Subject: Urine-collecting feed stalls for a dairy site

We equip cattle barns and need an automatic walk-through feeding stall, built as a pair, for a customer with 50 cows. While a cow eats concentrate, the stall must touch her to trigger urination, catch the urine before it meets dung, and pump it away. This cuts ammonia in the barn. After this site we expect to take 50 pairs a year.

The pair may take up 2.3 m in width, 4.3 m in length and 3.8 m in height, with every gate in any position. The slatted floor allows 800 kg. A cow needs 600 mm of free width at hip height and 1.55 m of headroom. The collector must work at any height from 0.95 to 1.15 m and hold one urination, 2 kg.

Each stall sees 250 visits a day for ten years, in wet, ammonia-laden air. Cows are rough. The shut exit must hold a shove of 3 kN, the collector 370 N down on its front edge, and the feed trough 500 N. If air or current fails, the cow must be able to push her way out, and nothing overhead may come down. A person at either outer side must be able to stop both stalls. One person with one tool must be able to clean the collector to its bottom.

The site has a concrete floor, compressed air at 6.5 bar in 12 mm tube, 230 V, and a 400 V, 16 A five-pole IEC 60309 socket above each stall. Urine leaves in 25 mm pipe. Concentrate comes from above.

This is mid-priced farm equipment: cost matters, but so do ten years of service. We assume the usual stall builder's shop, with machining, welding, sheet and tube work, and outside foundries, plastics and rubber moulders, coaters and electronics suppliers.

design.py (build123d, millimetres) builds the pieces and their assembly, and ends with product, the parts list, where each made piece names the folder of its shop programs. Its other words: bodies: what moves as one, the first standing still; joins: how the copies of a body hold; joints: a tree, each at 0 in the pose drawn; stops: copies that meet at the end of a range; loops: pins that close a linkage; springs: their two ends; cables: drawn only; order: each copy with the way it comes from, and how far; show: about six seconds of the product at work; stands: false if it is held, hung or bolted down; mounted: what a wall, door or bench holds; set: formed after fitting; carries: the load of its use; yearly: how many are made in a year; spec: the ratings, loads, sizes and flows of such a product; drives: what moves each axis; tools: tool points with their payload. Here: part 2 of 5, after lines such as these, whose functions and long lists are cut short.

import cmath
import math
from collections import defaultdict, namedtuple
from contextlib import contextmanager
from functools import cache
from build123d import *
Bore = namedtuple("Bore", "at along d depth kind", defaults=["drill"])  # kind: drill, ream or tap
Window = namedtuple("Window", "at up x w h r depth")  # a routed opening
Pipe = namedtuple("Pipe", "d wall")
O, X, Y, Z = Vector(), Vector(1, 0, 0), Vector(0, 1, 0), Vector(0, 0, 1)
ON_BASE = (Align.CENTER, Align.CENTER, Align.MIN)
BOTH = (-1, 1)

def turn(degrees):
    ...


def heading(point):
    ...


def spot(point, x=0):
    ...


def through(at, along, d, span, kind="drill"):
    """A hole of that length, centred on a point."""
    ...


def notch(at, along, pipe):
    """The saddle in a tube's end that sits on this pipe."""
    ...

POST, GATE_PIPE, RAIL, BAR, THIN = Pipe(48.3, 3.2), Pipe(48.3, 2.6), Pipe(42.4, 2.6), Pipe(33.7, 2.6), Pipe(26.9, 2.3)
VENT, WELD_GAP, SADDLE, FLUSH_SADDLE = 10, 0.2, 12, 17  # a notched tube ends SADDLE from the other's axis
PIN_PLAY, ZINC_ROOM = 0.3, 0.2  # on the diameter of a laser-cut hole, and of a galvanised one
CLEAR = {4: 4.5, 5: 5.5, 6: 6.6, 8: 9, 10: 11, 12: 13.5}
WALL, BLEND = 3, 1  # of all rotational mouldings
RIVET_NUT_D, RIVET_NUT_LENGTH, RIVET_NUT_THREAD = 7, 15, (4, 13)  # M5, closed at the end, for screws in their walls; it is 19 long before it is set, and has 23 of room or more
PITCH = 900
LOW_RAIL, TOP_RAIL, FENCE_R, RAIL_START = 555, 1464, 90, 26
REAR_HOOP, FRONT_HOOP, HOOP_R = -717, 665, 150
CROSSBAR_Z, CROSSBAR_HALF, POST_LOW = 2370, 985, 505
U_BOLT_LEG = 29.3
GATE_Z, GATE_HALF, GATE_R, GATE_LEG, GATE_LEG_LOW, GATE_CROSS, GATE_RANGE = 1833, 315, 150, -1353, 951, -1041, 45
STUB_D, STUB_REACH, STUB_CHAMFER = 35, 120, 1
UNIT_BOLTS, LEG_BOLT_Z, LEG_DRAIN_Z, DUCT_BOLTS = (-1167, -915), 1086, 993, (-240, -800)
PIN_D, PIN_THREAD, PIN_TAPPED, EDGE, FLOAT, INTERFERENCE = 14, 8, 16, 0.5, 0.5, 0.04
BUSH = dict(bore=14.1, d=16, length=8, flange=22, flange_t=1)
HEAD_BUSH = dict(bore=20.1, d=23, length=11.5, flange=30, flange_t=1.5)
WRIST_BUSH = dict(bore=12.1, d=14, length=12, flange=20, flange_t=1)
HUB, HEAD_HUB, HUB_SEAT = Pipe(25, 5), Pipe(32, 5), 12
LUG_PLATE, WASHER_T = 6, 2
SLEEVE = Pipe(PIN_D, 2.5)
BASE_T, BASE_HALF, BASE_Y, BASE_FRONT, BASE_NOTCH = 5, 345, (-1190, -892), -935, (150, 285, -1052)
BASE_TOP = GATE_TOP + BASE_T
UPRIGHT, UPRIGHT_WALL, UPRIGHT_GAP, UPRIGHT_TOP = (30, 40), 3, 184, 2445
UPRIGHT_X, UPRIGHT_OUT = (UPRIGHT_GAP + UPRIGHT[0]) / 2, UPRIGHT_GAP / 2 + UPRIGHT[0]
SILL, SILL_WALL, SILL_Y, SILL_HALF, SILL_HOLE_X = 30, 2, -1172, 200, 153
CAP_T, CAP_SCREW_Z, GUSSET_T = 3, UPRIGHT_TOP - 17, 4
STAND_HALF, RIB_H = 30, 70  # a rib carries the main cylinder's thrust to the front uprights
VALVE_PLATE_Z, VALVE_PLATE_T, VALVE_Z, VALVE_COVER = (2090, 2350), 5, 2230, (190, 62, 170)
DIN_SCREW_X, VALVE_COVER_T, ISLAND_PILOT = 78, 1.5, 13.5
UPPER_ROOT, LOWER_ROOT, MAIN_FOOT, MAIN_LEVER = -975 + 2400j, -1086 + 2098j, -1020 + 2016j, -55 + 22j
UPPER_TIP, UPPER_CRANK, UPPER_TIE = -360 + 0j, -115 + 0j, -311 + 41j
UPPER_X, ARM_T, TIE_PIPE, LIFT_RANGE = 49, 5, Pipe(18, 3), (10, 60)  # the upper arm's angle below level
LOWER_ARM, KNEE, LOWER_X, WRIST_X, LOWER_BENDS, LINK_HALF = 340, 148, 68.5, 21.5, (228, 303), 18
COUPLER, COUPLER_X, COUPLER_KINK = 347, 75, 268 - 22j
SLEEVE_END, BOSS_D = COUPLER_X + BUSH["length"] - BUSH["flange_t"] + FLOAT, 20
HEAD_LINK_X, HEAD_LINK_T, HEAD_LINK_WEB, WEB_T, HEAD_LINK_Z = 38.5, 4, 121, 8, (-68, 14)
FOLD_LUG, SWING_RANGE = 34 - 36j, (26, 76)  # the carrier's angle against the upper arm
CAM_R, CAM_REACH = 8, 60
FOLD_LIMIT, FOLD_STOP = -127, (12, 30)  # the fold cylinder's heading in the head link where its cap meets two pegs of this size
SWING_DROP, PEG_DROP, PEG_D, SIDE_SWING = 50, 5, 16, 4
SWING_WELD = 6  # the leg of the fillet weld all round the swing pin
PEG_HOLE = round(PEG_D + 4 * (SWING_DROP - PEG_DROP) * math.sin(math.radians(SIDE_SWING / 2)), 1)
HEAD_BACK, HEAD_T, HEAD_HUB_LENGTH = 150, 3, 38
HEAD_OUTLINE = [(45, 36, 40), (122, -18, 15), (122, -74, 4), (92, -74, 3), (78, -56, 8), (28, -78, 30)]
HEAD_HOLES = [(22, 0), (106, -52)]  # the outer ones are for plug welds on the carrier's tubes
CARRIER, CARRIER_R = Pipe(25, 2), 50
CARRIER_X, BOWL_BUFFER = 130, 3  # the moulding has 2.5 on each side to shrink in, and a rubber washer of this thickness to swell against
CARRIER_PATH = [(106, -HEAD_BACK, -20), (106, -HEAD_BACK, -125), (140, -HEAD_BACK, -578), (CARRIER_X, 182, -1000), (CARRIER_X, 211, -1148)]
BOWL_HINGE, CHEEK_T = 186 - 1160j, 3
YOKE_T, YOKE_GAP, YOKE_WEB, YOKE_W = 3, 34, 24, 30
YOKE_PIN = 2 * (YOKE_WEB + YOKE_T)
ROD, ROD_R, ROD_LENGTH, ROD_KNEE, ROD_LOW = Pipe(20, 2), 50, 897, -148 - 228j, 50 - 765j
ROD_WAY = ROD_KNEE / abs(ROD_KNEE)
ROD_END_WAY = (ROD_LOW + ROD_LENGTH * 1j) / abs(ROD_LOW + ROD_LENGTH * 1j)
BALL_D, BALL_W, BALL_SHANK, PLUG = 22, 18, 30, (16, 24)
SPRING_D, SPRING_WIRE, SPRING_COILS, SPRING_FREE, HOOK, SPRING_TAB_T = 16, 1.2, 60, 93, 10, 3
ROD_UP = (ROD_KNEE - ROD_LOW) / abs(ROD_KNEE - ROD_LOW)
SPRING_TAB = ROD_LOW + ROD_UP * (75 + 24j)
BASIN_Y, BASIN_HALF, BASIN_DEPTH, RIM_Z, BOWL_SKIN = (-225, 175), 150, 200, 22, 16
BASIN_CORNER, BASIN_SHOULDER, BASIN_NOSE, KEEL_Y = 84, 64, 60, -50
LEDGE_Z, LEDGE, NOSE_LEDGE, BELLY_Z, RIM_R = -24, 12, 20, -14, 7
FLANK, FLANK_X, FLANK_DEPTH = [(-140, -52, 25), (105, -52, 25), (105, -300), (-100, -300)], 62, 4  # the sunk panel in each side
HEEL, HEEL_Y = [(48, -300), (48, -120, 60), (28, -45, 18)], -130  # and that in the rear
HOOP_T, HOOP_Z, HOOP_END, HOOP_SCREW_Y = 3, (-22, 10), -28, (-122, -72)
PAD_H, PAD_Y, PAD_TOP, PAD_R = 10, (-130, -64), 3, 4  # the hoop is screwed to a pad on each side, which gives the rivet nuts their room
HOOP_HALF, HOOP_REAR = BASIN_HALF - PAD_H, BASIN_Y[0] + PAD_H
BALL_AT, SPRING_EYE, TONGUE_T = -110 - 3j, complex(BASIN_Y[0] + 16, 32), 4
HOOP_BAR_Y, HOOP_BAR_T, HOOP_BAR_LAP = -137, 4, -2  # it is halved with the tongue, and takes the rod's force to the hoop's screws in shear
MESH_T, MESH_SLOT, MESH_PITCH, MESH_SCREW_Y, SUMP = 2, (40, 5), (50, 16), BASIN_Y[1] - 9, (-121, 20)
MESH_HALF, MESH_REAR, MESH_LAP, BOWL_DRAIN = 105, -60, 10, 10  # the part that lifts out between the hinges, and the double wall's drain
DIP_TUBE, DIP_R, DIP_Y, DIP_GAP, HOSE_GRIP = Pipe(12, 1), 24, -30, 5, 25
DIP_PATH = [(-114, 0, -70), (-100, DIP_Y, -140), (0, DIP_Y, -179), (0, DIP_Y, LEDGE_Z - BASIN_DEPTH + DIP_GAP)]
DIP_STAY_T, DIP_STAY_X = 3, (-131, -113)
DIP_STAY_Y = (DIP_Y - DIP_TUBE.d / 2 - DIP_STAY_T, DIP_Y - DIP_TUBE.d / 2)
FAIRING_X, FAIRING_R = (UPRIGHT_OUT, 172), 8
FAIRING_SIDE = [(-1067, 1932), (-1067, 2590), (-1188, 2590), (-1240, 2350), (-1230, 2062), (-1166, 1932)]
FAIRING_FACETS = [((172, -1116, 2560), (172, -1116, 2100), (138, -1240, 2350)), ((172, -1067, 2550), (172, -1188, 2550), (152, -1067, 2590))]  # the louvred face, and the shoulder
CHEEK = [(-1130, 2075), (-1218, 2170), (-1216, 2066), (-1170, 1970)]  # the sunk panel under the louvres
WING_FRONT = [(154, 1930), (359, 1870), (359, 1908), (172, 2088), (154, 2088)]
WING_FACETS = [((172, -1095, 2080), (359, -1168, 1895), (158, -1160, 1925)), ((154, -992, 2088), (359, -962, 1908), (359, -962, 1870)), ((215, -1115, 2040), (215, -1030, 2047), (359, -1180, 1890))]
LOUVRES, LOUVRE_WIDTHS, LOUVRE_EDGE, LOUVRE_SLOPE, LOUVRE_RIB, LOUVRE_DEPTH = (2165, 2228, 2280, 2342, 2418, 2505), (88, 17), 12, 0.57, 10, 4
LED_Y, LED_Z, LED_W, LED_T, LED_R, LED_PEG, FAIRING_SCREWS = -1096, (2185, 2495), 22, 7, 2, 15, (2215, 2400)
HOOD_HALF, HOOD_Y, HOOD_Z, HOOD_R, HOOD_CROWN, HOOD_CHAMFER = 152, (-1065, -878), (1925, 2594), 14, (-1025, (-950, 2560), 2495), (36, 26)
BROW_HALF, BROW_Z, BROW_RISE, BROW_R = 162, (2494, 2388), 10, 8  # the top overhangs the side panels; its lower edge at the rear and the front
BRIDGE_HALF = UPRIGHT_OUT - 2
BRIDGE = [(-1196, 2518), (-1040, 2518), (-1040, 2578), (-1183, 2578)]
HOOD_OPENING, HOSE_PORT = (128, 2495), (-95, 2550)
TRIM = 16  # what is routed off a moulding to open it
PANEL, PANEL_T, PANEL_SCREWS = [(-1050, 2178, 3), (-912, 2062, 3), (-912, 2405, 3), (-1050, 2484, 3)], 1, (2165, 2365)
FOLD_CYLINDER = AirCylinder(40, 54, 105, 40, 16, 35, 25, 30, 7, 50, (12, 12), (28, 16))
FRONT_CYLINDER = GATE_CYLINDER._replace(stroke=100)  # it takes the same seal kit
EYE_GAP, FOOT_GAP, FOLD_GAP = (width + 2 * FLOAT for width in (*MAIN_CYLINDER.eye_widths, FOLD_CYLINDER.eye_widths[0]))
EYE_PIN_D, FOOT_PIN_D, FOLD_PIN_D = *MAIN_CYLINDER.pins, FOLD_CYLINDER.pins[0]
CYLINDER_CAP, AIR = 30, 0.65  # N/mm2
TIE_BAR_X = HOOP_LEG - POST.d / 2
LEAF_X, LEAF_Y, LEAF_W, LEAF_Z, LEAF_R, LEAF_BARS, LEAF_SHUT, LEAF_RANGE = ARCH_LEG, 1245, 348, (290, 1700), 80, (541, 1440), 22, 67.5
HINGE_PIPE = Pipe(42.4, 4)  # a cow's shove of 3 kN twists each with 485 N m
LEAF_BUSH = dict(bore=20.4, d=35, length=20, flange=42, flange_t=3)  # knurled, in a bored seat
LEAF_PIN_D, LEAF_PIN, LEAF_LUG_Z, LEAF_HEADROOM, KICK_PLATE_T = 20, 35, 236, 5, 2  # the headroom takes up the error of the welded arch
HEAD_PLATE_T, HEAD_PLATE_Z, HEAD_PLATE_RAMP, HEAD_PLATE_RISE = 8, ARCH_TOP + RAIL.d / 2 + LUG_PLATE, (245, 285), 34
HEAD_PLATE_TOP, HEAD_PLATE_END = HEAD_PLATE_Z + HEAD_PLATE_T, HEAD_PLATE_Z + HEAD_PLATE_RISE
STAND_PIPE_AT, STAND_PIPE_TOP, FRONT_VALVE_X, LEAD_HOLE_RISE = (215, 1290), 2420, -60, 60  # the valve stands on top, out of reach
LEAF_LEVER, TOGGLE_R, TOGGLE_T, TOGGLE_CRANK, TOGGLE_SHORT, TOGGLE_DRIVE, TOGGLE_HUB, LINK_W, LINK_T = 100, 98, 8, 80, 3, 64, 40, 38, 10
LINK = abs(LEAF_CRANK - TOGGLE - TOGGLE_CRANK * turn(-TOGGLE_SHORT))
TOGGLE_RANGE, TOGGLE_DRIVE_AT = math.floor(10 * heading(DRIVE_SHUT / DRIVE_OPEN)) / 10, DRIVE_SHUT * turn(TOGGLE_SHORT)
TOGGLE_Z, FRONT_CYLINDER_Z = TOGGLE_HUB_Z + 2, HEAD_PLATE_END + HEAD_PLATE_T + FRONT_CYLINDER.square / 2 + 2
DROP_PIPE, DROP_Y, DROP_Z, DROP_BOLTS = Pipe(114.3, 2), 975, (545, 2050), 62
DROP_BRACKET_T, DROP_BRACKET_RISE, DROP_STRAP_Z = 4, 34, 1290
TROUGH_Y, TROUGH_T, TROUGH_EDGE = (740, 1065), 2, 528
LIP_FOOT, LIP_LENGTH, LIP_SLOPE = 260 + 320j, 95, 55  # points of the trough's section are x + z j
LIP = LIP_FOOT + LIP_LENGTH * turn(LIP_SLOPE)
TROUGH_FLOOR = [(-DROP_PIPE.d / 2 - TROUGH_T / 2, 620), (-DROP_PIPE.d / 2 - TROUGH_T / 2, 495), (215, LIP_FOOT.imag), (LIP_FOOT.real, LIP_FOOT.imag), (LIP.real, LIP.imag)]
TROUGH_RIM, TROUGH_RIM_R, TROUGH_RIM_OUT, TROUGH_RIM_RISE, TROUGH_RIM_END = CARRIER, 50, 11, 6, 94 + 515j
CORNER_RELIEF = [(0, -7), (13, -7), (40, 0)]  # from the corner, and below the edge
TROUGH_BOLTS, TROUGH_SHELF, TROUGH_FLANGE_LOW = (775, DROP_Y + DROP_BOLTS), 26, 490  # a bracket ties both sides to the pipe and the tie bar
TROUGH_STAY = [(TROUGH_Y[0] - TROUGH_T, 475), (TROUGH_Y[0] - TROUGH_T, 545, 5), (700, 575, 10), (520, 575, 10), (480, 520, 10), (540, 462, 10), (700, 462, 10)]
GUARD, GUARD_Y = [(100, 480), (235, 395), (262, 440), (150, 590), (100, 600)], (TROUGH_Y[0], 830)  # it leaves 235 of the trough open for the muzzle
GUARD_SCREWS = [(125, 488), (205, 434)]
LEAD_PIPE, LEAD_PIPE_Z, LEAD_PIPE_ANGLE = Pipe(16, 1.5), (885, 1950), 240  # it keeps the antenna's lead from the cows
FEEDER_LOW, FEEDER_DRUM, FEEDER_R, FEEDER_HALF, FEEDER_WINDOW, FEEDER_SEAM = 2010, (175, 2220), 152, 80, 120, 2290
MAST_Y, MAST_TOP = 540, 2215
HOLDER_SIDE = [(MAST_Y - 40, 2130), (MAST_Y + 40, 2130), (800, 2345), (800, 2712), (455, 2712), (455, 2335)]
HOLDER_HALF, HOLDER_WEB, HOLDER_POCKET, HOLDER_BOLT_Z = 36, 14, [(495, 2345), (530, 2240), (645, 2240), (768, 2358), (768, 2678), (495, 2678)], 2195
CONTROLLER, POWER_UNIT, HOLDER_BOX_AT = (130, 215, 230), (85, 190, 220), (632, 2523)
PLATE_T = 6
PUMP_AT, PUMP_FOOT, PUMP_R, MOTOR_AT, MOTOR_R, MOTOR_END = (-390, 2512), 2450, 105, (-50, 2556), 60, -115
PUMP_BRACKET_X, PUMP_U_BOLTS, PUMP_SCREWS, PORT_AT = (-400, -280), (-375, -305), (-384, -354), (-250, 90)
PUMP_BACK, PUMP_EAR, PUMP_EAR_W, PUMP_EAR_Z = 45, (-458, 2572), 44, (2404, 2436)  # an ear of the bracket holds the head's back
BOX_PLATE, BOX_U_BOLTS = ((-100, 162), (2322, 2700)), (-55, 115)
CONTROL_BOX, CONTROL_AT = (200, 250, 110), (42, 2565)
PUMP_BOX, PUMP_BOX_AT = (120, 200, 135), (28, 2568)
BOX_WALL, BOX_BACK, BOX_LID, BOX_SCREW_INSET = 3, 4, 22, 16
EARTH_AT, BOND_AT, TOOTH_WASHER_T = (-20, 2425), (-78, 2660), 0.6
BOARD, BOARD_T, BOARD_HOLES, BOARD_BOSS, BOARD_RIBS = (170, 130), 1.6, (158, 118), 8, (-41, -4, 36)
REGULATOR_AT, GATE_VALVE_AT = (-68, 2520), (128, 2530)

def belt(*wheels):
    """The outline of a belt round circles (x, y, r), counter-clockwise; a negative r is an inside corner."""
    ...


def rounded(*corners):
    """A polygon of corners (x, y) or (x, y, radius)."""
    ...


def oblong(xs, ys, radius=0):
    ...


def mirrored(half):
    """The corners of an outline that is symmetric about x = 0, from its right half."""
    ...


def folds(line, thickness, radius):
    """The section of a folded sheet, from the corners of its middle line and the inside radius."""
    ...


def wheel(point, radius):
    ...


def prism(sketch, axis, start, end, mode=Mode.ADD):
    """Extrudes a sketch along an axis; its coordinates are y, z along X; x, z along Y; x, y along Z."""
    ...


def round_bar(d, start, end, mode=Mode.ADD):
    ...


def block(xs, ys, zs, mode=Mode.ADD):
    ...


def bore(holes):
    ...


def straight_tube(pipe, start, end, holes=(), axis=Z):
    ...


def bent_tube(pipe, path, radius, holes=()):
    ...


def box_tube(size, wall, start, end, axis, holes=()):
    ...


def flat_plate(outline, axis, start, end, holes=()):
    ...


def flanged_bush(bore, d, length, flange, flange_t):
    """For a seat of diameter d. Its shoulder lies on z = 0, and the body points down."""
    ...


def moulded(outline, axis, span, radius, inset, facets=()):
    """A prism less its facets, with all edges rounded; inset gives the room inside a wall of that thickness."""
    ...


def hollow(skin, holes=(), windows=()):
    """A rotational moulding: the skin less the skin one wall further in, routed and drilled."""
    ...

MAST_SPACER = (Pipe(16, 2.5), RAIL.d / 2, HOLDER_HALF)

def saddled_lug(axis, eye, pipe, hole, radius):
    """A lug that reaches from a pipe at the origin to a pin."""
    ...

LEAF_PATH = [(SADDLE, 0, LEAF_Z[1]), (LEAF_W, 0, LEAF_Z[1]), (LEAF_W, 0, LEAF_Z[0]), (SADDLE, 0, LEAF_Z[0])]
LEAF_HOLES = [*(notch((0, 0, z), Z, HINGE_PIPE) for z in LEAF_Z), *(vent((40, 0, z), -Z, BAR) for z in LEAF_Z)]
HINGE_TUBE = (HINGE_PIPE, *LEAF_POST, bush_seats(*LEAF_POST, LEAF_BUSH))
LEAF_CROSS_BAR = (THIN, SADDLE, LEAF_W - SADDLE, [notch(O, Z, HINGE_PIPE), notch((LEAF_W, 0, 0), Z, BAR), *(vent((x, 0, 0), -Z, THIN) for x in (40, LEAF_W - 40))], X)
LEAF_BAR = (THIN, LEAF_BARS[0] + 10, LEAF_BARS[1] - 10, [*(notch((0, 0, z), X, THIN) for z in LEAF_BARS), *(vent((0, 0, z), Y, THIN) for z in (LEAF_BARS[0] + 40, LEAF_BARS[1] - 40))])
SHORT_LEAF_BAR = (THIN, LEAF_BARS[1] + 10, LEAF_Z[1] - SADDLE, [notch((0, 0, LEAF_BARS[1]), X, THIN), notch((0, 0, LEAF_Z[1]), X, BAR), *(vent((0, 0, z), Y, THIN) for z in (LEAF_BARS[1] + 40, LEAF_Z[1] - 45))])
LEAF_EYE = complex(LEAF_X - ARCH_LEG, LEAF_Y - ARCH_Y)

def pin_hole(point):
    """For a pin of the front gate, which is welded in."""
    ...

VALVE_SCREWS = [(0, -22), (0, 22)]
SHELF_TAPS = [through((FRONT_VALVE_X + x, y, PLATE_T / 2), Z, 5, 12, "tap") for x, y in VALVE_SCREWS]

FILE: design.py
def make_valve_shelf():
    outline = belt((0, 0, BAR.d / 2 + 6), *((FRONT_VALVE_X - 6, side * 50, 12) for side in (1, -1)))
    return flat_plate(outline, "Z", 0, PLATE_T, [through(O, Z, 28, 20), *SHELF_TAPS])


def make_leaf_lug():
    return saddled_lug("Z", abs(LEAF_EYE) + 0j, RAIL, LEAF_PIN_D + WELD_GAP, LEAF_PIN_D)


def make_leaf_pin():
    """Each leaf hinges on two of these."""
    with BuildPart() as pin:
        round_bar(LEAF_PIN_D, O, Z * LEAF_PIN)
        chamfer(pin.edges().filter_by(GeomType.CIRCLE), STUB_CHAMFER)
    return pin.part


def make_hinge_tube():
    return straight_tube(*HINGE_TUBE)


def make_leaf_frame():
    return bent_tube(BAR, LEAF_PATH, LEAF_R, LEAF_HOLES)


def make_leaf_cross_bar():
    return straight_tube(*LEAF_CROSS_BAR)


def make_leaf_bar():
    return straight_tube(*LEAF_BAR)


def make_short_leaf_bar():
    return straight_tube(*SHORT_LEAF_BAR)


def make_kick_plate():
    hinge, edge, top = HINGE_PIPE.d / 2, BAR.d / 2, LEAF_BARS[0] - THIN.d / 2
    return flat_plate(rounded((hinge, LEAF_Z[0] + edge, 8), (LEAF_W - edge, LEAF_Z[0] + edge, LEAF_R - edge), (LEAF_W - edge, top, 8), (hinge, top, 8)), "Y", -KICK_PLATE_T / 2, KICK_PLATE_T / 2)


def make_leaf_lever():
    return flat_plate(belt((0, 0, 34), (LEAF_LEVER, 0, 20)), "Z", 0, TOGGLE_T, [through(O, Z, HINGE_PIPE.d + 0.3, 20), pin_hole(LEAF_LEVER + 0j)])


def make_toggle_disc():
    with BuildPart() as disc:
        round_bar(2 * TOGGLE_R, O, Z * TOGGLE_T)
        bore([through(O, Z, HINGE_PIPE.d + 0.3, 20), *(pin_hole(point) for point in (TOGGLE_DRIVE_AT, -TOGGLE_CRANK + 0j, TOGGLE_CRANK + 0j))])
    return disc.part


TOGGLE_HUB_TUBE = (HINGE_PIPE, 0, TOGGLE_HUB, [through(Z * TOGGLE_HUB / 2, Z, LEAF_BUSH["d"], TOGGLE_HUB + 4)])


def make_toggle_hub():
    return straight_tube(*TOGGLE_HUB_TUBE)


LINK_SEATS = [through((x, 0, LINK_T / 2), Z, HEAD_BUSH["d"], LINK_T + 6, "ream") for x in (0, LINK)]


def make_gate_link():
    return flat_plate(belt((0, 0, LINK_W / 2), (LINK, 0, LINK_W / 2)), "Z", 0, LINK_T, LINK_SEATS)


def make_leaf_bush():
    return flanged_bush(**LEAF_BUSH)


# Feeder

DROP_TUBE = (DROP_PIPE, *DROP_Z, [Bore((0, -DROP_PIPE.d / 2 - 1, FEEDER_LOW + 20), Y, CLEAR[6], 8)])
DROP_FLANGE = PITCH / 2 - TIE_BAR_X


def make_drop_pipe():
    return straight_tube(*DROP_TUBE)


def drop_bracket(inner, low, ys, bolts):
    """A shelf that is saddled on the pipe, with a flange for the tie bar, whose middle is at z = 0."""
    flange, shelf = DROP_FLANGE - DROP_BRACKET_T / 2, DROP_BRACKET_RISE
    with BuildPart() as bracket:
        prism(folds([(inner, shelf), (flange, shelf), (flange, low)], DROP_BRACKET_T, DROP_BRACKET_T), "Y", *ys)
        bore([through((0, DROP_Y, shelf), Z, DROP_PIPE.d + 0.3, 20), *(through((flange, y, 0), X, CLEAR[8], 10) for y in bolts)])
    return bracket.part


UPPER_DROP_BOLTS = [DROP_Y + side * DROP_BOLTS for side in BOTH]


def make_drop_bracket():
    return drop_bracket(0, -15, (UPPER_DROP_BOLTS[0] - 16, UPPER_DROP_BOLTS[1] + 16), UPPER_DROP_BOLTS)


def make_trough_bracket():
    return drop_bracket(TROUGH_SHELF, TROUGH_FLANGE_LOW - LOW_RAIL, TROUGH_Y, TROUGH_BOLTS)


def make_trough():
    lip = Plane((LIP.real, 0, LIP.imag), x_dir=Y, z_dir=(turn(LIP_SLOPE - 90).real, 0, turn(LIP_SLOPE - 90).imag))
    with BuildPart() as trough:
        prism(folds(TROUGH_FLOOR, TROUGH_T, 3), "Y", *TROUGH_Y)
        for y, inward in zip(TROUGH_Y, (1, -1)):
            extrude(lip * rounded((y, 0), *((y + inward * along, up) for along, up in CORNER_RELIEF)), TROUGH_T, both=True, mode=Mode.SUBTRACT)
    return trough.part


TROUGH_RIM_CORNER = LIP + complex(TROUGH_RIM_RISE, -TROUGH_RIM_OUT - TROUGH_T / 2) * turn(LIP_SLOPE)
TROUGH_RIM_KNEE = TROUGH_RIM_CORNER + turn(LIP_SLOPE + 90) * (TROUGH_RIM_END - TROUGH_RIM_CORNER).imag / turn(LIP_SLOPE).real
TROUGH_RIM_PATH = [(p.real, y + side * (TROUGH_T + TROUGH_RIM_OUT), p.imag) for y, side in zip(TROUGH_Y, BOTH) for p in (TROUGH_RIM_END, TROUGH_RIM_KNEE, TROUGH_RIM_CORNER)[::-side]]


def make_trough_rim():
    return bent_tube(TROUGH_RIM, TROUGH_RIM_PATH, TROUGH_RIM_R)


def make_trough_side():
    """It meets the floor corner to corner. Its ear reaches up between the fence's rail and the tie bar, to the bracket."""
    back, *floor, _ = TROUGH_FLOOR
    ear, outer = LOW_RAIL + DROP_BRACKET_RISE + DROP_BRACKET_T / 2, DROP_FLANGE - FLOAT
    relief = [LIP + complex(up, along) * turn(LIP_SLOPE) for along, up in CORNER_RELIEF]
    knee = TROUGH_RIM_KNEE - TROUGH_RIM_RISE * turn(45 + LIP_SLOPE / 2) / turn(45 - LIP_SLOPE / 2).real
    outline = rounded(
        (back[0], TROUGH_EDGE, 3), *((x, z, 4) for x, z in floor), *((p.real, p.imag) for p in relief), wheel(knee, TROUGH_RIM_R - TROUGH_RIM_RISE),
        (outer, knee.imag, 1), (outer, ear, 5), (TROUGH_SHELF, ear, 3), (TROUGH_SHELF, TROUGH_EDGE, 4))
    return flat_plate(outline, "Y", 0, TROUGH_T, [through((x, 0, z), Y, CLEAR[5], 10) for x, z in GUARD_SCREWS])


def make_trough_stay():
    """It lies on the outside of the left fence's rail, under the hoop's bolt."""
    return flat_plate(rounded(*TROUGH_STAY), "X", -DROP_BRACKET_T, 0, [through((0, FRONT_HOOP, LOW_RAIL), X, CLEAR[10], 20)])


LEAD_PIPE_AT = DROP_Y * 1j + (DROP_PIPE.d + LEAD_PIPE.d) / 2 * turn(LEAD_PIPE_ANGLE)
LEAD_TUBE = (LEAD_PIPE, *LEAD_PIPE_Z)


def make_lead_pipe():
    return straight_tube(*LEAD_TUBE)


@cache
def guard_skin(inset):
    return moulded(rounded(*GUARD), "Y", GUARD_Y, 8, inset, [((100, GUARD_Y[1], 530), (262, GUARD_Y[1], 410), (150, GUARD_Y[1] - 40, 590))])


GUARD_HOLES = [Bore((x, GUARD_Y[0] - 1, z), Y, RIVET_NUT_D, 8) for x, z in GUARD_SCREWS]


def make_feed_guard():
    return hollow(guard_skin, GUARD_HOLES)


@cache
def holder_skin(inset):
    with BuildPart() as skin:
        add(moulded(rounded(*HOLDER_SIDE), "X", (-HOLDER_HALF, HOLDER_HALF), 12, inset))
        for span in ((-90, -HOLDER_WEB), (HOLDER_WEB, 90)):
            add(moulded(rounded(*HOLDER_POCKET), "X", span, 8, -inset), mode=Mode.SUBTRACT)
    return skin.part


def holder_screws(size):
    return [(HOLDER_BOX_AT[0] + side * (size[1] // 2 - 15), HOLDER_BOX_AT[1] + side * (size[2] / 2 + 10)) for side in BOTH]


HOLDER_HOLES = [Bore((0, MAST_Y, HOLDER_SIDE[0][1] - 1), Z, 43, 7), through((0, MAST_Y, HOLDER_BOLT_Z), X, MAST_SPACER[0].d + 0.5, 80), *(Bore((side * (HOLDER_WEB + 1), y, z), X * -side, RIVET_NUT_D, 8) for side, size in zip(BOTH, (CONTROLLER, POWER_UNIT)) for y, z in holder_screws(size))]


def make_controller_holder():
    return hollow(holder_skin, HOLDER_HOLES)


# Plates on the crossbar

PLATE_Y = POST.d / 2


def u_bolt_holes(xs):
    return [through((x, PLATE_Y, CROSSBAR_Z + side * U_BOLT_LEG), Y, CLEAR[10], 20) for x in xs for side in BOTH]


def make_pump_bracket():
    leg, shelf = PLATE_Y + PLATE_T / 2, PUMP_FOOT - PLATE_T / 2
    (x, z), half, (low, high), root = PUMP_EAR, PUMP_EAR_W / 2, PUMP_EAR_Z, PUMP_BRACKET_X[0]
    ear = rounded((root, low), (root, high), (x + half, high, 8), (x + half, z + half, half - 1), (x - half, z + half, half - 1), (x - half, low, 12))
    with BuildPart() as bracket:
        prism(folds([(leg, CROSSBAR_Z - 48), (leg, shelf), (-95, shelf)], PLATE_T, PLATE_T), "X", *PUMP_BRACKET_X)
        prism(ear, "Y", PLATE_Y, PLATE_Y + PLATE_T)
        bore([*u_bolt_holes(PUMP_U_BOLTS), through((x, leg, z), Y, CLEAR[8], 20), *(through((screw, MOTOR_AT[0], shelf), Z, CLEAR[8], 20) for screw in PUMP_SCREWS)])
    return bracket.part


def box_screws(size):
    return [(side * (size[0] / 2 - BOX_SCREW_INSET), side * (size[1] / 2 - BOX_SCREW_INSET)) for side in BOTH]


BOX_TAPS = [through((at[0] + way * u, PLATE_Y, at[1] + v), Y, 5, 20, "tap") for at, way, screws in (
    (CONTROL_AT, -1, box_screws(CONTROL_BOX)), (PUMP_BOX_AT, 1, box_screws(PUMP_BOX)), (REGULATOR_AT, 1, VALVE_SCREWS), (GATE_VALVE_AT, 1, VALVE_SCREWS), (EARTH_AT, 1, [(0, 0)]), (BOND_AT, 1, [(0, 0)])) for u, v in screws]


def make_box_plate():
    return flat_plate(oblong(*BOX_PLATE, 10), "Y", PLATE_Y, PLATE_Y + PLATE_T, u_bolt_holes(BOX_U_BOLTS) + BOX_TAPS)


BOARD_SCREWS = [(a * BOARD_HOLES[0] / 2, b * BOARD_HOLES[1] / 2) for a in BOTH for b in BOTH]


def make_control_board():
    return flat_plate(oblong((-BOARD[0] / 2, BOARD[0] / 2), (-BOARD[1] / 2, BOARD[1] / 2)), "Z", 0, BOARD_T, [through(p, Z, 3.2, 10) for p in BOARD_SCREWS])


# Trestle

def make_base_plate():
    (rear, front), (inner, outer, back) = BASE_Y, BASE_NOTCH
    outline = rounded(*mirrored([(BASE_HALF, rear, 12), (BASE_HALF, front, 12), (outer, front, 12), (outer, back, 15), (inner, back, 15), (inner, BASE_FRONT, 12)]))
    return flat_plate(outline, "Z", 0, BASE_T, [through((side * GATE_HALF, y, 0), Z, CLEAR[10], 20) for side in BOTH for y in UNIT_BOLTS])


def pin_seat(z):
    """The pin lies in the inner wall; it and its screw pass the outer one."""
    return [through((0, 0, z), X, PIN_D + 0.5, 40), Bore((UPRIGHT[0] / 2 + 1, 0, z), -X, 19, 6)]


def rear_upright_holes(side):
    """Tapped bosses for the fairing's and the cap's screws are welded into it."""
    d = TAPPED_BOSS[0] + WELD_GAP
    bosses = [Bore((UPRIGHT[0] / 2 + 1, side * (LED_Y - LOWER_ROOT.real), z), -X, d, 8) for z in FAIRING_SCREWS]
    return pin_seat(LOWER_ROOT.imag) + bosses + [Bore((0, -side * (UPRIGHT[1] / 2 + 1), CAP_SCREW_Z), Y * side, d, 8)]


FRONT_UPRIGHT_HOLES = pin_seat(UPPER_ROOT.imag)
UPRIGHT_STOCK = (UPRIGHT, UPRIGHT_WALL, BASE_TOP, UPRIGHT_TOP, "Z")
SILL_STOCK = ((SILL, SILL), SILL_WALL, -SILL_HALF, SILL_HALF, "X", [Bore((side * SILL_HOLE_X, -SILL / 2 - 1, 0), Y, VENT, 6) for side in BOTH])
RUNG_Y = (LOWER_ROOT.real + UPRIGHT[1] / 2, UPPER_ROOT.real - UPRIGHT[1] / 2)
RUNG_STOCK = ((SILL, SILL), SILL_WALL, *RUNG_Y, "Y", [Bore((0, sum(RUNG_Y) / 2, -SILL / 2 - 1), Z, VENT, 6)])

def make_front_upright():
    return box_tube(*UPRIGHT_STOCK, FRONT_UPRIGHT_HOLES)


def make_right_upright():
    return box_tube(*UPRIGHT_STOCK, rear_upright_holes(1))


def make_left_upright():
    return box_tube(*UPRIGHT_STOCK, rear_upright_holes(-1))


def make_sill():
    return box_tube(*SILL_STOCK)


def make_trestle_rung():
    """It vents and drains through its underside."""
    return box_tube(*RUNG_STOCK)


def make_gusset():
    rear, foot = LOWER_ROOT.real - UPRIGHT[1] / 2, SILL_Y + SILL / 2 + 8
    return flat_plate(rounded((rear, BASE_TOP + 8), (rear - 8, BASE_TOP), (foot, BASE_TOP), (foot, BASE_TOP + 12), (rear - 8, BASE_TOP + 130), (rear, BASE_TOP + 130)), "X", -GUSSET_T / 2, GUSSET_T / 2)


def make_cylinder_stand():
    y = MAIN_FOOT.real
    return flat_plate(belt((y - STAND_HALF, BASE_TOP, 0), (y + STAND_HALF, BASE_TOP, 0), (y + STAND_HALF, BASE_TOP + RIB_H, 0), wheel(MAIN_FOOT, 20)), "X", 0, LUG_PLATE, [through(spot(MAIN_FOOT), X, FOOT_PIN_D + PIN_PLAY, 20)])


def make_base_rib():
    y = MAIN_FOOT.real + STAND_HALF
    return flat_plate(oblong((-UPRIGHT_GAP / 2, UPRIGHT_GAP / 2), (BASE_TOP, BASE_TOP + RIB_H), 3), "Y", y, y + LUG_PLATE)


def make_trestle_cap():
    rear, top = LOWER_ROOT.real - UPRIGHT[1] / 2 - CAP_T / 2, UPRIGHT_TOP + 3.5 + CAP_T / 2
    with BuildPart() as cap:
        prism(folds([(rear, CAP_SCREW_Z - 10), (rear, top), (rear + 45, top)], CAP_T, CAP_T), "X", 1 - UPRIGHT_OUT, UPRIGHT_OUT - 1)
        bore([through((side * UPRIGHT_X, rear, CAP_SCREW_Z), Y, CLEAR[6], 10) for side in BOTH])
    return cap.part


VALVE_FACE = UPPER_ROOT.real + UPRIGHT[1] / 2 + VALVE_PLATE_T
VALVE_TAPS = [through((side * x, VALVE_FACE, z), Y, 5, 12, "tap") for side in BOTH for x, z in ((DIN_SCREW_X, VALVE_Z), (DIN_SCREW_X, VALVE_PLATE_Z[1] - 15))]


def make_valve_plate():
    return flat_plate(oblong((8 - UPRIGHT_OUT, UPRIGHT_OUT - 8), VALVE_PLATE_Z, 5), "Y", VALVE_FACE - VALVE_PLATE_T, VALVE_FACE, VALVE_TAPS)


def make_valve_cover():
    width, depth, height = VALVE_COVER
    top, back = VALVE_PLATE_Z[1] - 3, VALVE_FACE + VALVE_COVER_T / 2
    with BuildPart() as cover:
        prism(folds([(back, top), (back, top - 30), (back + depth, top - 55), (back + depth, top - height)], VALVE_COVER_T, VALVE_COVER_T), "X", -width / 2, width / 2)
        bore([through((side * DIN_SCREW_X, back, VALVE_PLATE_Z[1] - 15), Y, CLEAR[5], 10) for side in BOTH])
    return cover.part


TAPPED_BOSS = (12, HOOD_HALF - WALL - UPRIGHT_OUT, 6)  # diameter, length, thread


def tapped_bar(d, length, thread):
    with BuildPart() as bar:
        Cylinder(d / 2, length, align=ON_BASE)
        bore([through((0, 0, length / 2), Z, thread, length)])
    return bar.part


def make_tapped_boss():
    return tapped_bar(*TAPPED_BOSS)


# Pins, sleeves and hubs

BOWL_PIN_X = (CARRIER_X - CARRIER.d / 2 - CHEEK_T - BUSH["flange_t"] - FLOAT, BASIN_HALF + BOWL_SKIN + BUSH["flange_t"] + BOWL_BUFFER)
PINS = {  # diameter and length
    "Eye pin": (EYE_PIN_D, EYE_GAP + 2 * LUG_PLATE), "Foot pin": (FOOT_PIN_D, FOOT_GAP + 2 * LUG_PLATE), "Yoke pin": (PIN_D, YOKE_GAP + 2 * YOKE_T),
    "Wrist pin": (FOLD_PIN_D, 2 * (WRIST_X + ARM_T)), "Lever pin": (FOLD_PIN_D, 2 * (HEAD_LINK_X + HEAD_LINK_T)), "Head pin": (PIN_D, 2 * (UPPER_X + ARM_T)),
    "Root pin": (PIN_D, UPRIGHT_GAP + 2 * UPRIGHT_WALL), "Bowl sleeve": (PIN_D, BOWL_PIN_X[1] - BOWL_PIN_X[0])}
FRONT_EYE = (FRONT_CYLINDER_Z - FRONT_CYLINDER.eye_widths[0] / 2 - FLOAT, FRONT_CYLINDER.pins[0] - ZINC_ROOM, FRONT_CYLINDER.eye_widths[0] + 2 * FLOAT)
STEPPED_PINS = {  # the length of the shank, then diameter and length of the journal
    "Crank pin": (TOGGLE_T, LEAF_PIN_D - ZINC_ROOM, HEAD_BUSH["length"] + 2 * FLOAT),
    "Drive pin": (FRONT_EYE[0] - TOGGLE_Z, *FRONT_EYE[1:]), "Anchor pin": (FRONT_EYE[0] - HEAD_PLATE_END, *FRONT_EYE[1:])}
TOGGLE_PIN = (LEAF_PIN_D, HEAD_PLATE_T + TOGGLE_HUB + 2 * (LEAF_BUSH["flange_t"] + FLOAT))
SWING_JOURNAL = HEAD_HUB_LENGTH + 2 * (HEAD_BUSH["flange_t"] + FLOAT)
SWING_PIN = (20, SWING_JOURNAL + WEB_T + SWING_WELD + 2)  # it passes the web, and is welded in front of it
THROUGH_TAPPED = 45  # pins up to this length are tapped right through


def blind_thread(mouth, inward):
    """Half the section of a pin's tapped hole."""
    core, floor = 6.8, PIN_TAPPED + 3.75
    point = floor + core / 2 / math.tan(math.radians(59))
    return [(r, mouth + inward * depth) for r, depth in ((PIN_THREAD / 2, 0), (PIN_THREAD / 2, PIN_TAPPED), (core / 2, PIN_TAPPED), (core / 2, floor), (0, point), (0, 0))][::inward]


def tapped_pin(d, length, ends=BOTH):
    """Tapped from those ends."""
    with BuildPart() as pin:
        Cylinder(d / 2, length)
        chamfer(pin.edges().filter_by(GeomType.CIRCLE), EDGE)
        if length <= THROUGH_TAPPED:
            Cylinder(PIN_THREAD / 2, length, mode=Mode.SUBTRACT)
        else:
            with BuildSketch(Plane.XZ):
                for end in ends:
                    Polygon(*blind_thread(end * length / 2, -end), align=None)
            revolve(mode=Mode.SUBTRACT)
    return pin.part


def stepped_pin(shank, d, journal):
    """Its shank stands on z = 0, and is welded into a plate; a screw in its top keeps the eye on the journal."""
    top = shank + journal
    with BuildPart() as pin:
        with BuildSketch(Plane.XZ):
            Polygon((0, 0), (LEAF_PIN_D / 2, 0), (LEAF_PIN_D / 2, shank), (d / 2, shank), (d / 2, top - EDGE), (d / 2 - EDGE, top), (0, top), align=None)
            if top <= THROUGH_TAPPED:
                Rectangle(PIN_THREAD / 2, top, align=Align.MIN, mode=Mode.SUBTRACT)
            else:
                Polygon(*blind_thread(top, -1), align=None, mode=Mode.SUBTRACT)
        revolve()
    return pin.part


def make_crank_pin():
    return stepped_pin(*STEPPED_PINS["Crank pin"])


def make_drive_pin():
    return stepped_pin(*STEPPED_PINS["Drive pin"])


def make_anchor_pin():
    return stepped_pin(*STEPPED_PINS["Anchor pin"])


def make_toggle_pin():
    return tapped_pin(*TOGGLE_PIN, ends=[1])


def make_eye_pin():
    return tapped_pin(*PINS["Eye pin"])


def make_foot_pin():
    return tapped_pin(*PINS["Foot pin"])


def make_yoke_pin():
    return tapped_pin(*PINS["Yoke pin"])


def make_wrist_pin():
    return tapped_pin(*PINS["Wrist pin"])


def make_lever_pin():
    return tapped_pin(*PINS["Lever pin"])


def make_head_pin():
    return tapped_pin(*PINS["Head pin"])


def make_root_pin():
    return tapped_pin(*PINS["Root pin"])


def make_bowl_sleeve():
    return tapped_pin(*PINS["Bowl sleeve"])


def make_swing_pin():
    return tapped_pin(*SWING_PIN, ends=[1])


COUPLER_SLEEVE = (SLEEVE, 0, SLEEVE_END - LOWER_X - ARM_T)


def make_coupler_sleeve():
    return straight_tube(*COUPLER_SLEEVE)


def hub(gap, pipe=HUB, bush=BUSH):
    """A tube with a bush's seat in each end, for a fork of that gap."""
    half = gap / 2 - bush["flange_t"] - FLOAT
    return pipe, -half, half, [Bore((0, 0, side * half), Z * -side, bush["d"], HUB_SEAT, "ream") for side in BOTH]


ROOT_HUB, HEAD_LINK_HUB, ROD_HUB, SWING_HUB = hub(UPRIGHT_GAP), hub(2 * UPPER_X), hub(YOKE_GAP), hub(SWING_JOURNAL, HEAD_HUB, HEAD_BUSH)


def make_root_hub():
    return straight_tube(*ROOT_HUB)


def make_head_link_hub():
    return straight_tube(*HEAD_LINK_HUB)


def make_rod_hub():
    return straight_tube(*ROD_HUB)


def make_swing_hub():
    return straight_tube(*SWING_HUB)


# Arms and links; each has its first pivot at the origin

ARM_TIE = (TIE_PIPE, -UPPER_X - ARM_T - 2, UPPER_X + ARM_T + 2)
CRANK_BOSS = (BOSS_D, LOWER_X - UPPER_X, PIN_THREAD)


def eye(point, d, kind="drill"):
    return through(spot(point), X, d, 200, kind)


def make_upper_arm():
    """The main cylinder's pin goes in through the large hole."""
    outline = belt((0, 0, 20), wheel(MAIN_LEVER, 21), (-120, 68, -40), (-215, 42, 18), wheel(UPPER_TIE, 16), wheel(UPPER_TIP, 18), (-150, 0, 26))
    return flat_plate(outline, "X", 0, ARM_T, [eye(0j, HUB.d + WELD_GAP), eye(MAIN_LEVER, 26), eye(UPPER_TIE, TIE_PIPE.d + WELD_GAP), eye(UPPER_TIP, PIN_D + PIN_PLAY)])


def make_main_lever():
    return flat_plate(belt((0, 0, 20), wheel(MAIN_LEVER, 17)), "X", 0, LUG_PLATE, [eye(0j, HUB.d + WELD_GAP), eye(MAIN_LEVER, EYE_PIN_D + PIN_PLAY)])


def make_arm_tie():
    return straight_tube(*ARM_TIE)


def make_crank_boss():
    return tapped_bar(*CRANK_BOSS)


def make_lower_arm():
    wide, narrow = LOWER_X + ARM_T / 2, WRIST_X + ARM_T / 2
    with BuildPart() as arm:
        prism(folds([(wide, 30), (wide, -LOWER_BENDS[0]), (narrow, -LOWER_BENDS[1]), (narrow, -LOWER_ARM - 30)], ARM_T, 1.5 * ARM_T), "Z", -30, 30)
        prism(oblong((-LOWER_ARM - LINK_HALF, LINK_HALF + 2), (-LINK_HALF, LINK_HALF), LINK_HALF - 1), "X", 0, 100, Mode.INTERSECT)
        bore([eye(0j, HUB.d + WELD_GAP), eye(-KNEE + 0j, CLEAR[8]), eye(-LOWER_ARM + 0j, FOLD_PIN_D + PIN_PLAY)])
    return arm.part


COUPLER_SEATS = [through((ARM_T / 2, y, 0), X, BUSH["d"], 12, "ream") for y in (0, COUPLER)]


def make_coupler():
    outline = belt((0, 0, 15), wheel(COUPLER_KINK + 39j, 50), (COUPLER, 0, 15), wheel(COUPLER_KINK + 61j, -50))
    return flat_plate(outline, "X", 0, ARM_T, COUPLER_SEATS)


HEAD_PEG = (PEG_D, HEAD_LINK_WEB - 2, HEAD_BACK - CARRIER.d / 2 + 2)
FOLD_STOP_AT = FOLD_LUG + turn(FOLD_LIMIT) * complex(FOLD_CYLINDER.rear_eye + CYLINDER_CAP / 2 + 2, -(FOLD_CYLINDER.square + FOLD_STOP[0]) / 2)
EYE_SPACER = (Pipe(18, 2.5), FOLD_GAP / 2, HEAD_LINK_X)


def make_head_link_cheek():
    """With the arm up, its cam bears on the arm's tie, and keeps the bowl in the basket while the gate is raised."""
    (low, top), boss = HEAD_LINK_Z, 19
    tie = (UPPER_TIE - UPPER_TIP) * turn(SWING_RANGE[0])
    flank = turn(heading(tie) - math.degrees(math.asin((boss + TIE_PIPE.d / 2) / abs(tie))))
    outline = belt((-HEAD_LINK_WEB, top, 0), (-HEAD_LINK_WEB, low, 0), wheel(FOLD_STOP_AT, FOLD_STOP[0]), wheel(FOLD_LUG, 15), wheel(flank * complex(CAM_REACH, boss - CAM_R), CAM_R), wheel(flank * (boss + 10) * 1j, -10))
    return flat_plate(outline, "X", -HEAD_LINK_T / 2, HEAD_LINK_T / 2, [eye(0j, HUB.d + WELD_GAP), eye(FOLD_LUG, FOLD_PIN_D + PIN_PLAY), eye(FOLD_STOP_AT, FOLD_STOP[0] + WELD_GAP)])


def make_fold_stop():
    """With the arm down, it ends the forward swing 50 before the rear rod and the tongue come into line."""
    with BuildPart() as peg:
        round_bar(FOLD_STOP[0], O, Z * FOLD_STOP[1])
    return peg.part


def make_eye_spacer():
    return straight_tube(*EYE_SPACER)


def make_head_link_web():
    half, holes = HEAD_LINK_X + HEAD_LINK_T, [through((0, -HEAD_LINK_WEB, -drop), Y, d, 20) for drop, d in ((SWING_DROP, SWING_PIN[0] + WELD_GAP), (PEG_DROP, PEG_D + WELD_GAP))]
    return flat_plate(oblong((-half, half), HEAD_LINK_Z, 2), "Y", -HEAD_LINK_WEB - WEB_T, -HEAD_LINK_WEB, holes)


def make_stop_peg():
    with BuildPart() as peg:
        round_bar(HEAD_PEG[0], (0, 0, HEAD_PEG[1]), (0, 0, HEAD_PEG[2]))
    return peg.part


def make_swing_plate():
    """The peg in the smaller hole ends the side swing."""
    holes = [through((0, 0, -SWING_DROP), Y, HEAD_HUB.d + WELD_GAP, 10), through((0, 0, -PEG_DROP), Y, PEG_HOLE, 10)]
    holes += [through((side * x, 0, z), Y, 6, 10) for side in BOTH for x, z in HEAD_HOLES]
    return flat_plate(rounded(*mirrored(HEAD_OUTLINE)), "Y", 0, HEAD_T, holes)


LEFT_CARRIER_PATH = [(-x, y, z) for x, y, z in CARRIER_PATH]


def make_right_carrier():
    return bent_tube(CARRIER, CARRIER_PATH, CARRIER_R)


def make_left_carrier():
    """The suction hose runs in this one."""
    return mirror(make_right_carrier(), Plane.YZ)


CHEEK_SEAT = [through(spot(BOWL_HINGE, CHEEK_T / 2), X, BUSH["d"], 10, "ream")]


def make_hinge_cheek():
    low, end = (complex(*p[1:]) for p in CARRIER_PATH[-2:])
    up = (low - end) / abs(low - end)
    return flat_plate(belt(wheel(BOWL_HINGE, 14), wheel(end + 8 * up, 8), wheel(end + 58 * up, 8)), "X", 0, CHEEK_T, CHEEK_SEAT)


YOKE_SEATS = [through((0, 0, 0), X, WRIST_BUSH["d"], 50, "ream")]


def fork(holes):
    """A U whose pin lies along X at the origin, and whose web is on top."""
    cheek, web = (YOKE_GAP + YOKE_T) / 2, YOKE_WEB + YOKE_T / 2
    with BuildPart() as yoke:
        prism(folds([(-cheek, -20), (-cheek, web), (cheek, web), (cheek, -20)], YOKE_T, YOKE_T), "Y", -YOKE_W / 2, YOKE_W / 2)
        prism(belt((0, 0, YOKE_W / 2), (YOKE_W / 2, 40, 0), (-YOKE_W / 2, 40, 0)), "X", -30, 30, Mode.INTERSECT)
        bore(holes)
    return yoke.part


def make_upper_yoke():
    return fork(YOKE_SEATS)


def make_lower_yoke():
    return fork([eye(0j, PIN_D + PIN_PLAY)])


ROD_BALL = -ROD_LENGTH * 1j
ROD_PATH = [tuple(spot(p)) for p in (ROD_WAY * (YOKE_PIN + 9), ROD_KNEE, ROD_LOW, ROD_BALL + ROD_END_WAY * BALL_SHANK)]
ROD_HOLES = [notch(spot(ROD_WAY * YOKE_PIN), spot(ROD_WAY * 1j), HUB)]
ROD_PLUG = (*PLUG, 10)


def make_rear_rod():
    return bent_tube(ROD, ROD_PATH, ROD_R, ROD_HOLES)


def make_rod_plug():
    return tapped_bar(*ROD_PLUG)


def make_spring_tab():
    root = SPRING_TAB - ROD_UP * (24 - ROD.d / 2) * 1j
    return flat_plate(belt(wheel(root - 10 * ROD_UP, 0), wheel(root + 10 * ROD_UP, 0), wheel(SPRING_TAB, 7)), "X", -SPRING_TAB_T / 2, SPRING_TAB_T / 2, [eye(SPRING_TAB, 5)])


# Bowl; the origin is the middle of its hinge

def basin_plan(grow, short=0):
    """The outline of the basin at the rim, moved outward, and shorter at the nose."""
    with BuildSketch() as plan:
        add(rounded(*mirrored([(BASIN_HALF, BASIN_Y[0], BASIN_CORNER), (BASIN_HALF, BASIN_SHOULDER, 60), (BASIN_NOSE, BASIN_Y[1] - short, 45)])))
        if grow:
            offset(amount=grow)
    return plan.sketch


def belly(grow, top, low, short=0):
    """The rounded underside of that outline, lofted through sections that shrink toward the keel."""
    with BuildPart() as dome:
        for angle in (0, 8, 18, 30, 43, 56, 68, 78, 85):
            down = math.sin(math.radians(angle))
            across, along = (1 - down**2.6) ** (1 / 2.3), (1 - down**1.75) ** (1 / 1.9)
            section = Pos(0, KEEL_Y) * scale(Pos(0, -KEEL_Y) * basin_plan(grow, short).face(), (across, along, 1), about=(0, 0, 0), mode=Mode.PRIVATE)
            add(Pos(0, 0, top + (low - top) * down / math.sin(math.radians(85))) * section)
        loft()
    return dome.part


def hoop_pad(side, inset):
    """Its ends and its top run into the wall at 45 degrees."""
    (rear, front), run = PAD_Y, PAD_H + BOWL_SKIN / 2
    face, back = side * HOOP_HALF, side * (HOOP_HALF + run)
    top = ((face, rear, PAD_TOP), (face, front, PAD_TOP), (back, rear, PAD_TOP + run))
    return moulded(rounded((face, rear), (face, front), (back, front + run), (back, rear - run)), "Z", (LEDGE_Z - 12, RIM_Z - 4), PAD_R, inset, [top])


@cache
def bowl_skin(inset):
    floor, pads = LEDGE_Z - BASIN_DEPTH, [hoop_pad(side, inset) for side in BOTH]
    with BuildPart() as skin:
        prism(basin_plan(BOWL_SKIN - inset), "Z", BELLY_Z, RIM_Z - inset)
        prism(basin_plan(inset), "Z", BELLY_Z, RIM_Z, Mode.SUBTRACT)
        fillet(skin.edges().group_by(Axis.Z)[-1], RIM_R - inset)
        add(belly(BOWL_SKIN - inset, BELLY_Z, floor - BOWL_SKIN + inset))
        with BuildPart(mode=Mode.SUBTRACT) as panels:
            with BuildSketch(mode=Mode.PRIVATE) as panel:
                add(rounded(*FLANK))
                if inset:
                    offset(amount=inset)
            for span in ((-200, inset - FLANK_X), (FLANK_X - inset, 200)):
                prism(panel.sketch, "X", *span)
            with BuildSketch(mode=Mode.PRIVATE) as heel:
                add(rounded(*mirrored(HEEL)))
                if inset:
                    offset(amount=inset)
            prism(heel.sketch, "Y", BASIN_Y[0] - 2 * BOWL_SKIN, HEEL_Y + inset)
            add(belly(BOWL_SKIN - FLANK_DEPTH - inset, BELLY_Z, floor - BOWL_SKIN + FLANK_DEPTH + inset), mode=Mode.SUBTRACT)
            fillet(panels.edges(Select.NEW), BLEND + inset)
        add(pads)
        with BuildPart(mode=Mode.SUBTRACT) as ledge:
            prism(basin_plan(inset), "Z", LEDGE_Z - inset, 0)
            add(pads, mode=Mode.SUBTRACT)
            fillet(ledge.edges().group_by(Axis.Z)[0], BLEND + inset)
        add(belly(inset - LEDGE, LEDGE_Z - inset, floor - inset, NOSE_LEDGE - LEDGE), mode=Mode.SUBTRACT)
    return skin.part


HOOP_SCREWS = [(Vector(side * HOOP_HALF, y, sum(HOOP_Z) / 2), X * side) for side in BOTH for y in HOOP_SCREW_Y]
BOWL_HOLES = [
    *(Bore((side * (BASIN_HALF + BOWL_SKIN + 1), 0, 0), X * -side, BUSH["d"], BOWL_SKIN + 3) for side in BOTH),
    *(Bore(at - out, out, RIVET_NUT_D, 7) for at, out in HOOP_SCREWS), Bore((0, MESH_SCREW_Y, LEDGE_Z + 1), -Z, RIVET_NUT_D, 7),
    Bore((0, KEEL_Y, LEDGE_Z - BASIN_DEPTH - BOWL_SKIN - 1), Z, BOWL_DRAIN, 7)]


def make_bowl():
    return hollow(bowl_skin, BOWL_HOLES)


def make_rim_hoop():
    side, rear = HOOP_HALF - HOOP_T / 2, HOOP_REAR + HOOP_T / 2
    with BuildPart() as hoop:
        prism(folds([(-side, HOOP_END), (-side, rear), (side, rear), (side, HOOP_END)], HOOP_T, BASIN_CORNER - PAD_H - HOOP_T), "Z", *HOOP_Z)
        bore([through(at, out, CLEAR[5], 10) for at, out in HOOP_SCREWS])
    return hoop.part


TONGUE_X = (BALL_W / 2, BALL_W / 2 + TONGUE_T)


def make_tongue():
    root, half = HOOP_REAR + HOOP_T, (HOOP_BAR_T + WELD_GAP) / 2
    outline = belt((root, HOOP_Z[0] + 4, 0), wheel(BALL_AT, 13), (HOOP_BAR_Y, 0, 16), (root + 30, 32, -16), wheel(SPRING_EYE, 7), (root, HOOP_Z[1], 0))
    with BuildPart() as tongue:
        prism(outline, "X", *TONGUE_X)
        block(TONGUE_X, (HOOP_BAR_Y - half, HOOP_BAR_Y + half), (HOOP_Z[0], HOOP_BAR_LAP), Mode.SUBTRACT)
        bore([eye(BALL_AT, CLEAR[10]), eye(SPRING_EYE, 5)])
    return tongue.part


def make_hoop_bar():
    half, ys = HOOP_HALF - HOOP_T, (HOOP_BAR_Y - HOOP_BAR_T / 2, HOOP_BAR_Y + HOOP_BAR_T / 2)
    with BuildPart() as bar:
        block((-half, half), ys, HOOP_Z)
        block((TONGUE_X[0] - WELD_GAP / 2, TONGUE_X[1] + WELD_GAP / 2), ys, (HOOP_BAR_LAP, HOOP_Z[1]), Mode.SUBTRACT)
    return bar.part


def make_dip_tube():
    return bent_tube(DIP_TUBE, DIP_PATH, DIP_R)


def make_dip_stay():
    """It hangs from the hoop through a slit in the mesh frame."""
    root, (outer, inner), (low, top) = HOOP_T - HOOP_HALF, DIP_STAY_X, (HOOP_Z[0] + 4, HOOP_Z[1] - 4)
    outline = rounded((root, top), (root, low), (outer, low, 2), (outer, -50, 30), (-80, -162, 8), (-46, -162, 6), (inner, -45, 30), (inner, top, 8))
    return flat_plate(outline, "Y", *DIP_STAY_Y)


def sieve(outline, rows, half_width, openings=()):
    """A sheet on z = 0, with rows of slots as far out as half_width(y)."""
    (length, width), (across, along) = MESH_SLOT, MESH_PITCH
    slots = [(across * (column + shift), y) for y in range(*rows, along) for shift in [0.5 * (y > MESH_REAR)] for column in range(-2, 3) if abs(across * (column + shift)) + length / 2 <= half_width(y)]
    with BuildPart() as mesh:
        with BuildSketch():
            add(outline)
            with Locations(*slots):
                SlotOverall(length, width, mode=Mode.SUBTRACT)
            for opening in openings:
                add(opening, mode=Mode.SUBTRACT)
        extrude(amount=MESH_T)
        bore([through((0, MESH_SCREW_Y, 0), Z, CLEAR[5], 10)])
    return mesh.part


MESH_WINDOW = [(MESH_HALF - MESH_LAP, MESH_REAR + MESH_LAP, 10), (MESH_HALF - MESH_LAP, 95, 30), (50, MESH_SCREW_Y - 16, 15)]


def make_mesh_frame():
    """It stays in the bowl, under the rim hoop; a hand reaches the sump through its window."""
    hose_hole = Pos(*SUMP) * Circle(16)
    pads = [oblong((side * (HOOP_HALF - 1), side * (BASIN_HALF + 10)), (PAD_Y[0] - PAD_H - 3, PAD_Y[1] + PAD_H + 3), 3) for side in BOTH]
    slit = oblong((-BASIN_HALF - 10, DIP_STAY_X[1] + 2), (DIP_STAY_Y[0] - 1, DIP_STAY_Y[1] + 1), 2)
    return sieve(basin_plan(-1), (-180, MESH_REAR), lambda y: min(125, y + 285), [rounded(*mirrored(MESH_WINDOW)), hose_hole, slit, *pads])


def make_mesh():
    """One screw holds it; it lifts out between the hinges."""
    outline = basin_plan(-2) & oblong((-MESH_HALF, MESH_HALF), (MESH_REAR, BASIN_Y[1]), 10)
    return sieve(outline, (MESH_REAR + 20, 140), lambda y: min(MESH_HALF - MESH_LAP, 190 - y))


# Covers

def louvres(inset):
    """Shallow panels sunk into the fairing's slanted face, with ribs left between them. They narrow toward the top; the lowest is the cheek."""
    floor, edge, (wide, narrow) = [Vector(p) - X * LOUVRE_DEPTH for p in FAIRING_FACETS[0]], FAIRING_FACETS[0][0][1] - LOUVRE_EDGE, LOUVRE_WIDTHS
    width = lambda z: wide + (narrow - wide) * ((z - LOUVRES[0]) / (LOUVRES[-1] - LOUVRES[0])) ** 1.5
    panels = [
        [(edge - out, z + LOUVRE_SLOPE * out) for z, out in ((low, 0), (high - LOUVRE_RIB, 0), (high - LOUVRE_RIB, width(high)), (low, width(low)))] for low, high in zip(LOUVRES, LOUVRES[1:])]
    return [moulded(rounded(*corners), "X", (FAIRING_X[0], FAIRING_X[1] + 100), 2, -inset, [floor]) for corners in (*panels, CHEEK)]


def led_outline():
    return oblong((LED_Y - LED_W / 2, LED_Y + LED_W / 2), LED_Z, LED_W / 2 - 1)


def wing(inset):
    return moulded(rounded(*WING_FRONT), "Y", (-1200, -950), FAIRING_R, inset, WING_FACETS)


@cache
def fairing_skin(inset):
    with BuildPart() as skin:
        add(moulded(rounded(*FAIRING_SIDE), "X", FAIRING_X, FAIRING_R, inset, FAIRING_FACETS))
        add(wing(inset))
        fillet(skin.edges(Select.NEW), BLEND + inset)
        add(louvres(inset), mode=Mode.SUBTRACT)
        add(moulded(led_outline(), "X", (FAIRING_X[1] - LED_T, FAIRING_X[1] + 10), LED_R, -inset), mode=Mode.SUBTRACT)
    return skin.part


def fairing_holes(side):
    """The screws go in through the light strip's slot, and bear on the inner wall."""
    inner, outer = FAIRING_X
    holes = [Bore((side * outer, LED_Y, z), X * -side, d, depth) for z in FAIRING_SCREWS for d, depth in ((LED_PEG, 14), (CLEAR[6], outer - inner + 3))]
    return holes + [Bore((side * outer, LED_Y, LED_Z[1] - 25), X * -side, 8, outer - inner + 3)]


def make_right_fairing():
    return hollow(fairing_skin, fairing_holes(1))


def make_left_fairing():
    return mirror(make_right_fairing(), Plane.YZ)


@cache
def hood_skin(inset):
    (rear, front), (low, top), (flat, crown, brow), (wide, deep) = HOOD_Y, HOOD_Z, HOOD_CROWN, HOOD_CHAMFER
    with BuildSketch() as cap:
        with BuildLine():
            Polyline((flat, top), (rear, top), (rear, BROW_Z[0] - 25), (front, BROW_Z[1] - 25), (front, brow))
            ThreePointArc((front, brow), crown, (flat, top))
        make_face()
    body = rounded((rear, low - TRIM), (front, low - TRIM), (front, BROW_Z[1] + 60), (rear, BROW_Z[0] + 60))
    corners = lambda half: [((s * half, front - deep, low), (s * half, front - deep, top), (s * (half - wide), front, low)) for s in BOTH]
    eaves = [((s * HOOD_HALF, rear, BROW_Z[0]), (s * HOOD_HALF, front, BROW_Z[1]), (s * BROW_HALF, rear, BROW_Z[0] + BROW_RISE)) for s in BOTH]
    with BuildPart() as skin:
        add(moulded(cap.sketch, "X", (-BROW_HALF, BROW_HALF), BROW_R, inset, corners(BROW_HALF) + eaves))
        add(moulded(body, "X", (-HOOD_HALF, HOOD_HALF), HOOD_R, inset, corners(HOOD_HALF)))
        add(moulded(rounded(*BRIDGE), "X", (-BRIDGE_HALF, BRIDGE_HALF), FAIRING_R, inset))
        fillet(skin.edges(Select.NEW), BLEND + inset)
    return skin.part


HOOD_WINDOWS = [
    Window((0, HOOD_Y[0], (HOOD_OPENING[1] + HOOD_Z[0] - 2 * TRIM) / 2), -Y, X, 2 * HOOD_OPENING[0], HOOD_OPENING[1] - HOOD_Z[0] + 2 * TRIM, 15, WALL + 2),
    Window((0, sum(HOOD_Y) / 2, HOOD_Z[0] - TRIM), -Z, X, 2 * HOOD_HALF + 12, HOOD_Y[1] - HOOD_Y[0] + 12, 12, TRIM)]

HOOD_HOLES = [Bore((HOSE_PORT[0], BRIDGE[0][0], HOSE_PORT[1]), Y, 24, 24), *(Bore((side * (HOOD_HALF + 1), UPPER_ROOT.real, z), X * -side, CLEAR[6], 8) for side in BOTH for z in PANEL_SCREWS)]


def make_hood():
    return hollow(hood_skin, HOOD_HOLES, HOOD_WINDOWS)


def make_side_panel():
    return flat_plate(rounded(*PANEL), "X", -PANEL_T / 2, PANEL_T / 2, [through((0, UPPER_ROOT.real, z), X, CLEAR[6], 10) for z in PANEL_SCREWS])
